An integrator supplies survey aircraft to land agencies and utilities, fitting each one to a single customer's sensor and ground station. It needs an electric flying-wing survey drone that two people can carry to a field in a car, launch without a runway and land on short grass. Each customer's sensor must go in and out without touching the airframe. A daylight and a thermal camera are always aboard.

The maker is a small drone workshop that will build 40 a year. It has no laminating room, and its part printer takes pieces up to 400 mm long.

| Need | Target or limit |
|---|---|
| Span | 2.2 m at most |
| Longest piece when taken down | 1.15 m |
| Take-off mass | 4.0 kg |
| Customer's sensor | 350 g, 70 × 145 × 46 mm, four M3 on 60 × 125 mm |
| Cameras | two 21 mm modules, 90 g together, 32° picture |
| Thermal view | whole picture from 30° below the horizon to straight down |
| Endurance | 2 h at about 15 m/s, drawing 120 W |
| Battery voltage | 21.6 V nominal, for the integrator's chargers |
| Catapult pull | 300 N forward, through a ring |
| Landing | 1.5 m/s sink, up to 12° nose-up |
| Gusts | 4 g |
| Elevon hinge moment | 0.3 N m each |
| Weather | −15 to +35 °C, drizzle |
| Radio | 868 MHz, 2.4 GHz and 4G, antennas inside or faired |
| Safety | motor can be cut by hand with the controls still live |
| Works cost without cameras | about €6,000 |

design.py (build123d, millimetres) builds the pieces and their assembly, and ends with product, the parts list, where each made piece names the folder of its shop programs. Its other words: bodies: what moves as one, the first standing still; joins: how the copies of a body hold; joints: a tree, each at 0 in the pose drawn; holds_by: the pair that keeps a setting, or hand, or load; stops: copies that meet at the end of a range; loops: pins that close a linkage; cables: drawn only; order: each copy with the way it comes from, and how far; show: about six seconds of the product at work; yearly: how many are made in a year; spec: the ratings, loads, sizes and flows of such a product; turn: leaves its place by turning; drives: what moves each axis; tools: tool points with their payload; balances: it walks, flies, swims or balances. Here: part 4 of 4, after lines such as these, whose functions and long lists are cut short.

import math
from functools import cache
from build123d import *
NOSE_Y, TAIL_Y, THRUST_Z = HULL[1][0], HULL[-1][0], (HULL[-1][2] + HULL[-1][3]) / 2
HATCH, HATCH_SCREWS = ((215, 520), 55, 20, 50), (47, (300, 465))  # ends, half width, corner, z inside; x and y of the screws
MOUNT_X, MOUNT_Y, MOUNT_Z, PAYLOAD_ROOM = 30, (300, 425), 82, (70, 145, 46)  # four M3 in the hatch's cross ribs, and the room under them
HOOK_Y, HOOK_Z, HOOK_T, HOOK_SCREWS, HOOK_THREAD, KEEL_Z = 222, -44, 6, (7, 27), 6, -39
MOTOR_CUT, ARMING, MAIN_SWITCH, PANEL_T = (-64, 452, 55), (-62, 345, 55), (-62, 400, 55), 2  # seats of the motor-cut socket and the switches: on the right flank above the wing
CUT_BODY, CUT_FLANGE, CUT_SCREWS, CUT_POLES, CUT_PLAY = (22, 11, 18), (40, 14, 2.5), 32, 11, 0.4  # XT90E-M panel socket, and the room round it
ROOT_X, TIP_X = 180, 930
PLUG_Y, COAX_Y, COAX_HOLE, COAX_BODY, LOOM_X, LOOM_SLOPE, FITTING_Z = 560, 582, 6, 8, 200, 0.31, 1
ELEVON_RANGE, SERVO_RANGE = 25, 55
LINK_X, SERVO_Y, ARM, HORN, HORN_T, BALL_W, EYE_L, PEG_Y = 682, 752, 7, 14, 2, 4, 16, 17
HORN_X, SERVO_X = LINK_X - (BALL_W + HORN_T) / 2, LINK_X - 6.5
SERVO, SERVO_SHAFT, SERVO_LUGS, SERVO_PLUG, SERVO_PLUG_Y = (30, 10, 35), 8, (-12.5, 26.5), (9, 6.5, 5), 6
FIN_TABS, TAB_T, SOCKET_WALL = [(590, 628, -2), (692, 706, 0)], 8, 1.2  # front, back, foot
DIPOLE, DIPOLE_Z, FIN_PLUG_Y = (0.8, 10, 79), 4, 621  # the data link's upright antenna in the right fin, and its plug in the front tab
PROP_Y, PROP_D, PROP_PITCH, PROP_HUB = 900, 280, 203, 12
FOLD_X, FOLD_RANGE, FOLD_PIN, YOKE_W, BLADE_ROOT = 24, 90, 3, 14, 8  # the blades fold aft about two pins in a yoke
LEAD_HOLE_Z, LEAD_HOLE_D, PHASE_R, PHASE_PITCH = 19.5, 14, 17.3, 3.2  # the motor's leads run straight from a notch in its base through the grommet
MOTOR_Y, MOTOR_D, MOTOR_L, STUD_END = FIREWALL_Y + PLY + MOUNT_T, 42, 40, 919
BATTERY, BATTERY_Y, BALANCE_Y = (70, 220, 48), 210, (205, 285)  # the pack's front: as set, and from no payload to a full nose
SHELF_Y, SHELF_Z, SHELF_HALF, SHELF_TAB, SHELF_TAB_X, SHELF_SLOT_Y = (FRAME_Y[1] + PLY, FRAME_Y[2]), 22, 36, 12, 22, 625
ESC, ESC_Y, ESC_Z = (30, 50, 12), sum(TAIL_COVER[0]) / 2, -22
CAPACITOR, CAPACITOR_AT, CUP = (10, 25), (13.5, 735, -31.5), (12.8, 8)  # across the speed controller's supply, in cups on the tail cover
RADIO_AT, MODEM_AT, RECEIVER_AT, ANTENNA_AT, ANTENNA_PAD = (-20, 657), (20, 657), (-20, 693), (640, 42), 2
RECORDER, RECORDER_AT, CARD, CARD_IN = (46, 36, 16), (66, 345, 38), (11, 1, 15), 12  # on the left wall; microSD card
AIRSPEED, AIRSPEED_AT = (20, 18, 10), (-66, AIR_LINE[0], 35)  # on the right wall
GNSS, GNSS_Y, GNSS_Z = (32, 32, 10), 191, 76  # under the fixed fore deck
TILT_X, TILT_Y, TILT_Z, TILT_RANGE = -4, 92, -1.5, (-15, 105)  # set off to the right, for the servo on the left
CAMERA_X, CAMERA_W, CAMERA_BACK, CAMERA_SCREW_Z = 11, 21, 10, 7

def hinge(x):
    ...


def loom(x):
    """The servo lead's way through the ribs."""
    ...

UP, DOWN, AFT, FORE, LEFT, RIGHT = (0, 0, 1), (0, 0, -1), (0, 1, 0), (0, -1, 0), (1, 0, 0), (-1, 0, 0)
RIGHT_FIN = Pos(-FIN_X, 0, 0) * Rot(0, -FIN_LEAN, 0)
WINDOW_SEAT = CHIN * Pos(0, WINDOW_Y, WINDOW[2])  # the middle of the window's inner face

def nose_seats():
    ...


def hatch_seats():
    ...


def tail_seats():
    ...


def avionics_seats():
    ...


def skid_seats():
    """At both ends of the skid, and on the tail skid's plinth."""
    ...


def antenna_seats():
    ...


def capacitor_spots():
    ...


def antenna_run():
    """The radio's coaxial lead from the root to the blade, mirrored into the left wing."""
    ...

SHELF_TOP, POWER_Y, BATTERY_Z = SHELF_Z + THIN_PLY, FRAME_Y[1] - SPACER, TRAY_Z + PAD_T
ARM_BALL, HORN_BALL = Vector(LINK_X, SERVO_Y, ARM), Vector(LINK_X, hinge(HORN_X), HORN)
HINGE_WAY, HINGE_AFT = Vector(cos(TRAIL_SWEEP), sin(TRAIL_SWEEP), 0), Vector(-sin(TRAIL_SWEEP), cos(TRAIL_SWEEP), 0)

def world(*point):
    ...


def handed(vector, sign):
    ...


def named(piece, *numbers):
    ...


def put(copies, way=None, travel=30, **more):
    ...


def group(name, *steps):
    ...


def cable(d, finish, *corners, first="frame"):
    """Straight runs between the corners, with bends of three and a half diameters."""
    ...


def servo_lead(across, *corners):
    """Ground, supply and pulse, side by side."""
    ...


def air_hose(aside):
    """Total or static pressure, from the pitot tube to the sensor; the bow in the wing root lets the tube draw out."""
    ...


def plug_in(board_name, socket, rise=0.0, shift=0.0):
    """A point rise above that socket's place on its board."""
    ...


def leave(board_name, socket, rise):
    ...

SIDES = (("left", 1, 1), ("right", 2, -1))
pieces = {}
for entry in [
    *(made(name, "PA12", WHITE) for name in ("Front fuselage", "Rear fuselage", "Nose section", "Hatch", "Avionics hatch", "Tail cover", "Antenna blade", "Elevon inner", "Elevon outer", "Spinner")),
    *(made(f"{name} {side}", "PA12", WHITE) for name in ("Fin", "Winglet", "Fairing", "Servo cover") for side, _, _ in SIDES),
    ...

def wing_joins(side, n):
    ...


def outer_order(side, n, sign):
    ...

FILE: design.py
FIRST, SECOND = (1, 2, 3, 4), (5, 6, 7, 8)


def into_seats(piece, seats, first=1):
    return [put(f"{piece}-{k}", tuple(Plane(seat).z_dir), 15) for k, seat in enumerate(seats, first)]


order = [
    put("Front fuselage-1"), *into_seats("Nose insert", nose_seats()), *into_seats("Hatch insert", hatch_seats()), *into_seats("Skid insert", skid_seats()[:1]), put(named("Tray insert", *FIRST), UP, 130),
    put("Launch hook-1", DOWN), put(named("Hook screw", 1, 2), UP, 140), group("pitot", put("Pitot tube-1"), put("Pitot bush-1", AFT, 35)), put("@pitot", FORE, 130),
    group("tray", put("Battery tray-1"), put(named("Battery pad", 1, 2) + named("Battery stop", 1, 2), UP), put(named("Stop plate", 1, 2), DOWN, 15), put(named("Stop screw", *FIRST), UP)),
    put("@tray", path=[[0, 0, 6.6], [0, 380, 0]]), put(named("Tray screw", *FIRST), UP, 130),
    put("Satellite receiver-1", path=[[0, 0, -8], [0, -70, 0]]), put("Airspeed sensor-1", path=[[40, 0, 0], [0, 0, 90]]), put("Video recorder-1", path=[[-40, 0, 0], [0, 0, 90]]),
    put(named("Socket insert", 1, 2), RIGHT, 25), put("Motor cut socket-1", RIGHT, 60), put(named("Socket screw", 1, 2), RIGHT, 30),
    put(["Arming switch-1", "Main switch-1"], path=[[40, 0, 0], [0, 0, 70]]), put(named("Switch nut", 1, 2), RIGHT, 40),
    group("rear body", put("Rear fuselage-1"), *into_seats("Tail insert", tail_seats()), *into_seats("Hatch insert", avionics_seats(), 5), *into_seats("Skid insert", skid_seats()[1:], 2),
          group("firewall", put("Firewall-1"), put("Grommet-1", FORE, 10), put("Motor mount-1", AFT, 15), put(named("Mount screw", *FIRST), FORE, 15)), put("@firewall", FORE, 330),
          put(["Motor stator-1", "Motor rotor-1", *named("Motor bearing", 1, 2)], AFT, 70), put(named("Motor screw", *FIRST), path=[[0, -50, 0], [0, 0, -80]]),
          put("Rear frame-1", FORE, 200), *(put(f"Mobile antenna-{n}", path=[[-40 * sign, 0, 0], [0, 0, 70]]) for _, n, sign in SIDES),
          group("shelf", put("Avionics shelf-1"), put(named("Damper", *FIRST), UP), put(named("Damper nut", *FIRST), DOWN, 15)), put("@shelf", FORE, 200),
          group("spar frame", put("Spar frame-1"), put(named("Spacer", *FIRST), FORE, 15), put(named("Spacer screw", *FIRST), AFT, 15),
                put("Power board-1", FORE, 15), put(named("Board screw", *FIRST), FORE, 30)), put("@spar frame", FORE, 20)),
    put("@rear body", AFT, 45),
    group("skid", put("Skid-1"), put("Skid pad-1", UP)), put("@skid", DOWN),
    group("tail skid", put("Tail skid-1"), put("Tail pad-1", UP, 50)), put("@tail skid", tuple(Plane(skid_seats()[2]).z_dir)), *into_seats("Skid screw", skid_seats()),
    *(step for side, n, sign in SIDES for step in (
        group(f"{side} fuselage rib", put(f"Fuselage rib-{n}"), put([f"Root socket-{n}"] + ["Antenna socket-1"] * (sign < 0), (sign, 0, 0))), put(f"@{side} fuselage rib", (sign, 0, 0)))),
    put(["Main centre sleeve-1", "Rear centre sleeve-1"], LEFT, 370),
    group("tail cover", put("Tail cover-1"), put("Speed controller-1", UP), put("Cable tie-1", in_place="tied"), put(named("Supply capacitor", 1, 2), UP)),
    put("@tail cover", DOWN, 40), *into_seats("Tail screw", tail_seats()),
    group("payload", put("Front frame-1"), put(named("Damper", *SECOND), FORE, 15), put(named("Damper nut", *SECOND) + named("Spacer", *SECOND), AFT, 15), put(named("Spacer screw", *SECOND), FORE, 15),
          put("Payload board-1", AFT, 15), put(named("Board screw", *SECOND), AFT, 15),
          group("cradle", put("Camera cradle-1"), put(["Tilt inner ring-1", "Tilt outer ring-1"], RIGHT, 10), put("Tilt horn-1", LEFT, 10), put(named("Tilt horn screw", 1, 2), RIGHT, 60)),
          group("cameras", put("Camera fork-1"), put("@cradle", FORE, 40), put(["Tilt servo-1", "Tilt shaft-1"], LEFT, 20), put(named("Tilt servo screw", 1, 2), LEFT, 20),
                put("Cradle screw-1", path=[[-10, 0, 0], [0, -30, 0]]), put("Cradle pin-1", RIGHT, 15), put(["Daylight camera-1", "Thermal camera-1"], UP), put(named("Camera screw", *FIRST), AFT, 30)),
          put("@cameras", FORE), put(named("Damper screw", *SECOND), FORE, 85)),
    put("@payload", FORE, 30),
    group("nose", put("Nose section-1"), put("Nose cone-1", FORE, 20), *(put(copy, tuple(-Plane(WINDOW_SEAT).z_dir), 20) for copy in ("Window tape-1", "Belly window-1"))), put("@nose", FORE, 110),
    *into_seats("Nose screw", nose_seats()),
    # The avionics go in, and are plugged, through their own hatch
    put("Pilot receiver-1", path=[[0, -50, 0], [0, 0, 70]]), put(["Data radio-1", "Modem-1"], path=[[0, -24, 0], [0, 0, 70]]),
    put("Flight controller-1", path=[[0, 0, 4], [0, 35, 0], [0, 0, 70]]), put(named("Damper screw", *FIRST), UP, 70),
    put("Avionics gasket-1", UP, 40), put("Avionics hatch-1", UP, 40), *into_seats("Hatch screw", avionics_seats(), 5),
    put(["Main joiner-1", "Rear joiner-1"], LEFT, 560),
    *(step for side in SIDES for step in outer_order(*side)),
    put("Battery-1", path=[[0, 0, 20], [0, 227 - BATTERY_Y, 0], [0, 0, 110]]),
    put(named("Battery strap", 1, 2), in_place="threaded"),  # threaded and stuck under the tray before it goes in, and only closed here
    put("Backplate-1", AFT, 40), put(["Propeller-1", *named("Propeller blade", 1, 2)], AFT, 40), put("Propeller washer-1", AFT, 20), put("Propeller nut-1", AFT, 20), put("Spinner-1", AFT, 40), put("Spinner screw-1", AFT, 50),
    put("Memory card-1", path=[[-30, 0, 0], [0, 0, 80]]), put("Hatch gasket-1", UP, 40),
    group("hatch", put("Hatch-1"), put(named("Payload insert", *FIRST), DOWN, 20)),
    put("@hatch", turn={"at": world(0, HATCH[0][0] + 5, 84), "axis": list(LEFT), "angle": 4}, path=[[0, 8, 1], [0, 0, 70]]), *into_seats("Hatch screw", hatch_seats()),
    put("Motor cut plug-1", RIGHT, 40),
]

RED, BLACK, SIGNAL, COAX = "red rubber", "black rubber", "grey rubber", "#b08d57 plastic"
POLE, PAIR, PACK_BACK, PHASE_Z, CUT_X, CUT_Y, CUT_Z = 3.6, 2.1, BATTERY_Y + BATTERY[1], THRUST_Z + PHASE_R, MOTOR_CUT[0] + CUT_BODY[2] + 2.5, *MOTOR_CUT[1:]
ESC_FRONT, ESC_BACK, LEAD_Z = ESC_Y - ESC[1] / 2, ESC_Y + ESC[1] / 2, ESC_Z + 7
to_speed_controller = lambda x: [(x, 660, -24), (x, 682, 8), (x, 704, -19), (x, 730, -19), (x, ESC_FRONT, LEAD_Z - 2)]  # the bow lets the tail cover come down
along_belly = lambda x: [(x - 48, CUT_Y - 4, -16), (x - 48, 545, -16), (x, 625, -24), *to_speed_controller(x)]
in_right_fin = lambda y, z: (RIGHT_FIN * Pos(0, y, z)).position
antenna_feed = lambda k: [(antenna_seats()[k] * Pos(0, 0, -ANTENNA_PAD - inside)).position for inside in (10, 0.8)]
recorder_port = lambda end, rise, run=0: (RECORDER_AT[0] - RECORDER[2] / 2, RECORDER_AT[1] + end * (RECORDER[0] / 2 + run), RECORDER_AT[2] + rise)
PAYLOAD_AT = world(0, sum(MOUNT_Y) / 2, MOUNT_Z - PAYLOAD_ROOM[2] / 2)
BLADES = (("first blade", 1, 1), ("second blade", 2, -1))

product = {
    "name": "Flying-wing survey drone",
    "yearly": 40,
    "pieces": pieces,
    "bodies": {
        "frame": ["Front fuselage-1"],
        "propeller": ["Motor rotor-1", "Backplate-1", "Propeller-1", "Propeller washer-1", "Propeller nut-1", "Spinner-1", "Spinner screw-1"],
        **{blade: [f"Propeller blade-{n}"] for blade, n, _ in BLADES},
        "cameras": ["Camera cradle-1", "Tilt shaft-1", "Tilt horn-1", *named("Tilt horn screw", 1, 2), "Cradle screw-1", "Tilt outer ring-1", "Daylight camera-1", "Thermal camera-1", *named("Camera screw", *FIRST)],
        **{f"{side} {body}": copies for side, n, _ in SIDES for body, copies in {
            "elevon": [f"Elevon inner-{n}", f"Elevon outer-{n}", f"Horn-{n}", f"Link ball-{n + 2}", f"Link screw-{n + 2}", *named("Hinge bush", *range(n, 11, 2))],
            "servo arm": [f"Servo arm-{n}", f"Link ball-{n}", f"Link screw-{n}"], "pushrod": [f"Pushrod-{n}", f"Pushrod stiffener-{n}", *named("Link eye", n, n + 2), *named("Link nut", n, n + 2)]}.items()},
    },
    "joins": [
        *wing_joins("left", 1), *wing_joins("right", 2),
        *([copy, "Front fuselage-1", "glue"] for copy in ("Rear fuselage-1", "Main centre sleeve-1", "Front frame-1", "Hatch gasket-1")),
        *([copy, "Rear fuselage-1", "glue"] for copy in ("Rear centre sleeve-1", "Spar frame-1", "Rear frame-1", "Firewall-1", "Avionics gasket-1", "Antenna socket-2", *named("Mobile antenna", 1, 2))),
        *([a, b, "glue"] for a, b in (("Nose cone-1", "Nose section-1"), ("Window tape-1", "Nose section-1"), ("Belly window-1", "Window tape-1"),
                                      ("Battery pad-1", "Battery tray-1"), ("Battery pad-2", "Battery tray-1"), ("Cradle pin-1", "Camera fork-1"),
                                      ("Tilt outer ring-1", "Camera cradle-1"), ("Skid pad-1", "Skid-1"), ("Avionics shelf-1", "Spar frame-1"), ("Avionics shelf-1", "Rear frame-1"),
                                      ("Antenna blade-1", "Upper skin right-1"), ("Diversity antenna-1", "Antenna blade-1"), ("Antenna socket-1", "Fuselage rib-2"), ("Antenna plug-1", "Root rib-2"),
                                      ("Link antenna-1", "Fin right-1"), ("Antenna plug-2", "Fin right-1"), ("Tail pad-1", "Tail skid-1"))),
        *([copy, "Tail cover-1", "glue"] for copy in named("Supply capacitor", 1, 2)),
        # Modules sit on double-sided mounting tape and peel off for a change
        *([copy, "Avionics shelf-1", "glue"] for copy in ("Data radio-1", "Modem-1", "Pilot receiver-1")),
        *([copy, "Front fuselage-1", "glue"] for copy in ("Satellite receiver-1", "Airspeed sensor-1", "Video recorder-1")), ["Speed controller-1", "Tail cover-1", "glue"],
        # Knurled inserts are melted in with a hot tip
        *([copy, "Front fuselage-1", "press"] for copy in named("Nose insert", 1, 2, 3) + named("Hatch insert", *FIRST) + named("Tray insert", *FIRST) + named("Socket insert", 1, 2) + ["Skid insert-1"]),
        *([copy, "Rear fuselage-1", "press"] for copy in named("Hatch insert", *SECOND) + named("Skid insert", 2, 3)),
        *([copy, "Hatch-1", "press"] for copy in named("Payload insert", *FIRST)),
        *([f"{copy}-{n}", shell, "press"] for side, n, _ in SIDES for copy, shell in (("Tail insert", "Rear fuselage-1"), ("Fin insert", f"Fin {side}-1"))),
        # Plugs and card are held by their spring contacts, the pitot tube by its rubber bush, and all pull out by hand
        ["Memory card-1", "Video recorder-1", "press"], ["Pitot tube-1", "Pitot bush-1", "press"], ["Pitot bush-1", "Front fuselage-1", "press"],
        ["Motor cut plug-1", "Motor cut socket-1", "press"], *([f"Servo plug-{n}", f"Servo case-{n}", "press"] for _, n, _ in SIDES),
        *([strap, other, how] for strap in named("Battery strap", 1, 2) for other, how in (("Battery-1", "tie"), ("Battery tray-1", "glue"))), ["Cable tie-1", "Speed controller-1", "tie"],
    ],
    "joints": [
        {"name": "propeller", "type": "hinge", "on": "frame", "moves": "propeller", "at": world(0, MOTOR_Y + 16, THRUST_Z), "axis": list(AFT)},
        # Turning spreads the blades; once the motor is braked the airstream folds them aft, where the tail skid keeps them off the ground
        *({"name": blade, "type": "hinge", "on": "propeller", "moves": blade, "at": world(sign * FOLD_X, PROP_Y, THRUST_Z), "axis": [0, 0, sign], "range": [0, FOLD_RANGE], "holds_by": "load"} for blade, _, sign in BLADES),
        # The whole field of both cameras (32 degrees) passes the belly window from 25 degrees down to 15 past the vertical, and its middle from 15; above that only daylight passes, through the smoked cone
        {"name": "camera tilt", "type": "hinge", "on": "frame", "moves": "cameras", "at": world(0, TILT_Y, TILT_Z), "axis": list(LEFT), "range": list(TILT_RANGE)},
        # The elevons' ranges are their free travel, of which flight uses 20 degrees each way; the servos hold them through the links
        *(joint for side, _, sign in SIDES for joint in (
            {"name": f"{side} servo", "type": "hinge", "on": "frame", "moves": f"{side} servo arm", "at": world(sign * SERVO_X, SERVO_Y, 0), "axis": list(LEFT), "range": [-SERVO_RANGE, SERVO_RANGE]},
            {"name": f"{side} elevon", "type": "hinge", "on": "frame", "moves": f"{side} elevon", "at": world(sign * HORN_X, hinge(HORN_X), 0), "axis": [HINGE_WAY.X, sign * HINGE_WAY.Y, 0], "range": [-ELEVON_RANGE, ELEVON_RANGE]},
            {"name": f"{side} link", "type": "ball", "on": f"{side} servo arm", "moves": f"{side} pushrod", "at": world(handed(ARM_BALL, sign)), "axis": list(LEFT),
             "range": {"tilt": [-8, 8], "lean": [-8, 8], "turn": [-SERVO_RANGE - 5, SERVO_RANGE + 5]}})),
    ],
    "stops": [{"joint": blade, "at": angle, "between": [f"Propeller blade-{n}", "Propeller-1"]} for blade, n, _ in BLADES for angle in (0, FOLD_RANGE)],
    "loops": [{"between": [f"{side} pushrod", f"{side} elevon"], "type": "ball", "at": world(handed(HORN_BALL, sign)), "axis": list(LEFT)} for side, _, sign in SIDES],
    "drives": [
        {"joint": "propeller", "by": ["Motor stator-1", "Motor rotor-1"], "rated": 0.35, "peak": 0.5, "speed": 66000},
        {"joint": "camera tilt", "by": ["Tilt servo-1", "Tilt shaft-1"], "rated": 0.1, "peak": 0.3, "speed": 60},
        *({"joint": f"{side} servo", "by": [f"Servo case-{n}", f"Servo arm-{n}"], "rated": 0.2, "peak": 0.6, "speed": 400} for side, n, _ in SIDES),
    ],
    # The payload is screwed under the hatch, 150 ahead of the centre of gravity, and plugs into the payload board; the pack then goes 40 aft. The cradle takes cameras 50 g heavier than those drawn
    "tools": [{"on": "Hatch-1", "at": PAYLOAD_AT, "payload_kg": 0.35}, {"on": "Camera cradle-1", "at": world(TILT_X, TILT_Y - 18, TILT_Z), "payload_kg": 0.05}],
    "balances": True,  # it flies; on the ground it lies on its skid and one wing tip

    # Supply: pack 21.6 V (25.2 full), 30 A peak. Its gauge gives cell voltages and temperature to the flight controller over SMBus; its own cut-off is the last resort.
    #   The main switch enables all three converters, and they stop by themselves at 16 to 17.6 V; off, the boards take 0.3 mA. While it is armed the flight controller holds them on.
    #   Three fuses lie side by side on the power board's inlet.
    #   40 A fuse, 21.6 V 25 A: shunt -> motor cut plug, which precharges through 5.6 ohm -> 940 uF at the 35 V 40 A speed controller (12 AWG, laid as a pair) -> three phases (16 AWG).
    #             Neither the plug nor this fuse takes the flight controls with it.
    #   5 A fuse, 6 V 3 A: flight controller (3 A plugs) -> root plugs -> servo plugs, 1.5 A each at stall (22 AWG; pulses from the flight controller, potentiometers inside the servos).
    #             5 V 3 A: flight controller (3.3 V for processor, inertial unit, barometer) -> radio, modem, receivers, airspeed sensor; the arming switch is one of its inputs.
    #   2 A fuse, 12 V 1.1 A: payload board -> video recorder, which feeds both cameras 5 V over USB; the board's own 5 V converter feeds the tilt servo; its bay socket serves the payload under the hatch.
    # Survey data: each camera -> USB -> recorder -> 256 GB card (a flight's 3600 stills of 5 MB are 18 GB), and as a 2 Mbit/s stream -> USB -> modem. The payload board sends trigger and position.
    # Data link: the radio's first port feeds the upright dipole in the right fin, its second the level strip in the blade, which takes over in steep turns.
    "cables": [
        *(cable(4, colour, (pole, PACK_BACK, 18), (pole, PACK_BACK + 15, 18), (pole, PACK_BACK + 15, z), (x, y - 35, z), (x, y, z))
          for colour, pole in ((RED, POLE), (BLACK, -POLE)) for x, y, z in [plug_in("power", "battery", 0, pole)]),
        cable(4, RED, plug_in("power", "motor", 0, POLE), plug_in("power", "motor", 44, POLE), (-2, 470, 41), (-22, CUT_Y + CUT_POLES / 2, CUT_Z), (CUT_X + 2.5, CUT_Y + CUT_POLES / 2, CUT_Z)),
        cable(4, RED, (CUT_X, CUT_Y - CUT_POLES / 2, CUT_Z - 2.5), *along_belly(-PAIR)),
        cable(4, BLACK, plug_in("power", "motor", 0, -POLE), plug_in("power", "motor", 39, -POLE), (-20, 479, 35), (-44, CUT_Y + 4, 35), *along_belly(PAIR)),
        *(cable(1, colour, (x, y + lead, z + CAPACITOR[1]), (x, y + lead, z + CAPACITOR[1] + 4), (pole, y + lead, z + CAPACITOR[1] + 4), (pole, y + lead, LEAD_Z + 2), (pole, ESC_FRONT, LEAD_Z + 2))
          for x, y, z in capacitor_spots() for colour, pole, lead in ((RED, -PAIR, -2.5), (BLACK, PAIR, 2.5))),
        cable(2.5, SIGNAL, (-20, PACK_BACK, 22), (-20, PACK_BACK + 10, 22), (-26, 490, 33), (-39, 498, 59), *leave("power", "pack", 10)[::-1]),
        cable(2, SIGNAL, *leave("power", "monitor", 12), (-49, 508, 58), (-49, 545, 58), (-20, 560, 60), *leave("controller", "monitor", 26)[::-1]),
        cable(2, SIGNAL, (MAIN_SWITCH[0] + 18, *MAIN_SWITCH[1:]), (MAIN_SWITCH[0] + 18, MAIN_SWITCH[1], 66), (-44, 448, 66), (-20, 470, 66), *leave("power", "switch", 24)[::-1]),
        *(cable(3, colour, *((6 * k, y, z) for y, z in ((ESC_BACK, LEAD_Z), (809, LEAD_Z), (809, 11), (765, 11), (765, 36), (798, 36))), (PHASE_PITCH * k, 815, PHASE_Z), (PHASE_PITCH * k, MOTOR_Y + 10, PHASE_Z))
          for colour, k in ((RED, -1), ("yellow rubber", 0), (BLACK, 1))),
        cable(3, RED, *leave("power", "avionics", 13), (-49, 507, 39), (-49, 546, 39), (-30, 550, 56), *leave("controller", "power", 22)[::-1]),
        cable(2.5, RED, *leave("power", "payload", 24), (-57, 496, 56), (-57, 496, -2), (-52, 260, -2), (-44, 218, 34), *leave("payload", "power", 22)[::-1]),
        cable(2.5, SIGNAL, *leave("controller", "payload", 28), (48, 545, 46), (48, 225, 50), *leave("payload", "controller", 22)[::-1]),
        cable(2.5, SIGNAL, *leave("controller", "satellite", 18), (52, 548, 41), (54, 495, 41), (44, 465, 64), (44, 225, 62), (32, GNSS_Y, GNSS_Z - 5), (GNSS[0] / 2, GNSS_Y, GNSS_Z - 5)),
        cable(2, SIGNAL, *leave("controller", "switch", 14), (-52, 548, 46), (-52, 505, 46), (-54, 490, 41), (-54, 400, 41), (ARMING[0] + 18, ARMING[1], 41), (ARMING[0] + 18, *ARMING[1:])),
        cable(2, SIGNAL, *leave("controller", "airspeed", 14), (-42, 570, 40), (-54, 540, 34), (-54, 518, 34), (-61, 502, AIRSPEED_AT[2]), (-61, AIRSPEED_AT[1] + AIRSPEED[0] / 2, AIRSPEED_AT[2])),
        cable(2, SIGNAL, *leave("controller", "motor", 14), (23, SHELF_SLOT_Y, 47.6), (23, SHELF_SLOT_Y, -24), *to_speed_controller(6)),
        *(cable(2, SIGNAL, *leave("controller", socket, rise), (x, y, top + 14), (x, y, top)) for socket, rise, (x, y), top in (
            ("radio", 14, RADIO_AT, SHELF_TOP + 10), ("modem", 14, MODEM_AT, SHELF_TOP + 10), ("receiver", 24, RECEIVER_AT, SHELF_TOP + 6))),
        *(core for side, _, sign in SIDES for core in servo_lead(AFT, *leave("controller", f"{side} servo", 18), *((sign * x, y, z) for x, y, z in (
            (50, PLUG_Y + 6, 51.6), (50, PLUG_Y + 6, 5), (95, PLUG_Y + 6, 5), (140, PLUG_Y, FITTING_Z), (ROOT_X - 16, PLUG_Y, FITTING_Z))))),
        *(core for _, _, sign in SIDES for core in servo_lead(UP, *((sign * x, y, 0) for x, y in (
            (ROOT_X + 12, PLUG_Y), (LOOM_X, PLUG_Y), (668, loom(668)), (668, 718), (628, 718),
            (628, SERVO_Y + SERVO_PLUG_Y), (SERVO_X - SERVO[2] - SERVO_PLUG[2], SERVO_Y + SERVO_PLUG_Y))))),
        *(cable(1.4, COAX, (x, 674, SHELF_TOP + 10), (x, 674, 43), (sign * 36, 668, 43), *antenna_feed(k)) for k, x, sign in ((0, 26, 1), (1, 12, -1))),
        cable(1.4, COAX, (RADIO_AT[0] - 15, 640, 28), (-46, 640, 28), (-52, 600, 14), (-55, PLUG_Y + 10, 3), (-95, PLUG_Y + 10, 3), (-150, COAX_Y, FITTING_Z), (COAX_BODY - ROOT_X, COAX_Y, FITTING_Z)),
        cable(1.4, COAX, *(handed(corner, -1) for corner in antenna_run())),
        cable(1.4, COAX, (RADIO_AT[0] - 15, 648, 28), (-49, 648, 28), (-55, 600, 16), (-57, PLUG_Y + 10, 7), (-80, PLUG_Y + 10, 7), (-100, FIN_PLUG_Y, -7), in_right_fin(FIN_PLUG_Y, -7) + Vector(2.9, 0, 0)),
        cable(1.1, COAX, in_right_fin(FIN_PLUG_Y, FIN_TABS[0][2] + COAX_BODY), in_right_fin(FIN_PLUG_Y, DIPOLE_Z + DIPOLE[2] / 2), in_right_fin(FIN_TABS[1][0], DIPOLE_Z + DIPOLE[2] / 2)),
        *(air_hose(side) for side in (1.25, -1.25)),
        # The cameras' leads bow behind the front frame, for the whole tilt
        *(cable(2, BLACK, (TILT_X + x, TILT_Y + CAMERA_BACK, TILT_Z), (TILT_X + x, TILT_Y + 25, TILT_Z), (x, TILT_Y + 45, TILT_Z), (x, bow, TILT_Z),
                (x, bow, 18 + rise / 2), (48, bow, 18 + rise / 2), (52, 250, 30 + rise), recorder_port(-1, rise, 20), recorder_port(-1, rise), first="cameras")
          for x, bow, rise in ((CAMERA_X, 178, -10), (-CAMERA_X, 182, -2))),
        cable(2.5, SIGNAL, *leave("payload", "recorder", 18), (44, 192, 38), recorder_port(-1, 8, 30), recorder_port(-1, 8)),
        cable(3, BLACK, recorder_port(1, 0), recorder_port(1, 0, 20), (52, 500, 35), (52, 540, 35), (42, 560, 36), (46, 650, 29), (MODEM_AT[0] + 15, 650, 29)),
        *servo_lead(LEFT, (38, TILT_Y + 18, TILT_Z), (38, 190, TILT_Z), *leave("payload", "tilt", 19.4)[::-1]),
    ],
    "order": order,
    "show": [
        {"move": {"propeller": 720, "left servo": 42, "right servo": 42}, "seconds": 1},
        {"move": {"propeller": 1800, "left servo": -42, "right servo": -42, "camera tilt": 45}, "seconds": 1},
        {"move": {"propeller": 2880, "left servo": 42, "right servo": -42, "camera tilt": 100}, "seconds": 1},
        {"move": {"propeller": 3960, "left servo": -42, "right servo": 42}, "seconds": 1},
        {"move": {"propeller": 4680, "left servo": 0, "right servo": 0, "camera tilt": 0}, "seconds": 1},
        {"move": {blade: FOLD_RANGE for blade, _, _ in BLADES}, "seconds": 0.8},
        {"move": {"propeller": 5040, **{blade: 0 for blade, _, _ in BLADES}}, "seconds": 0.6},
    ],
    "spec": {
        "grams": 4000, "size": [2000, 1008, None], "volts": 21.6, "watts": 120, "run_hours": 2,
        "loads": [{"on": "Launch hook-1", "newtons": 300, "way": list(FORE), "at": world(0, HOOK_Y + 17, HOOK_Z - 12)},
                  {"on": "Hatch-1", "newtons": 55, "way": list(DOWN), "at": PAYLOAD_AT},  # the payload in a landing of 16 g
                  *({"joint": f"{side} elevon", "newton_metres": 0.3} for side, _, _ in SIDES)],
        "work": [{"drive": f"{side} servo", "by": "motor", "out": f"{side} elevon", "travel": 40, "newtons": 300, "rated": 600} for side, _, _ in SIDES],
    },
}
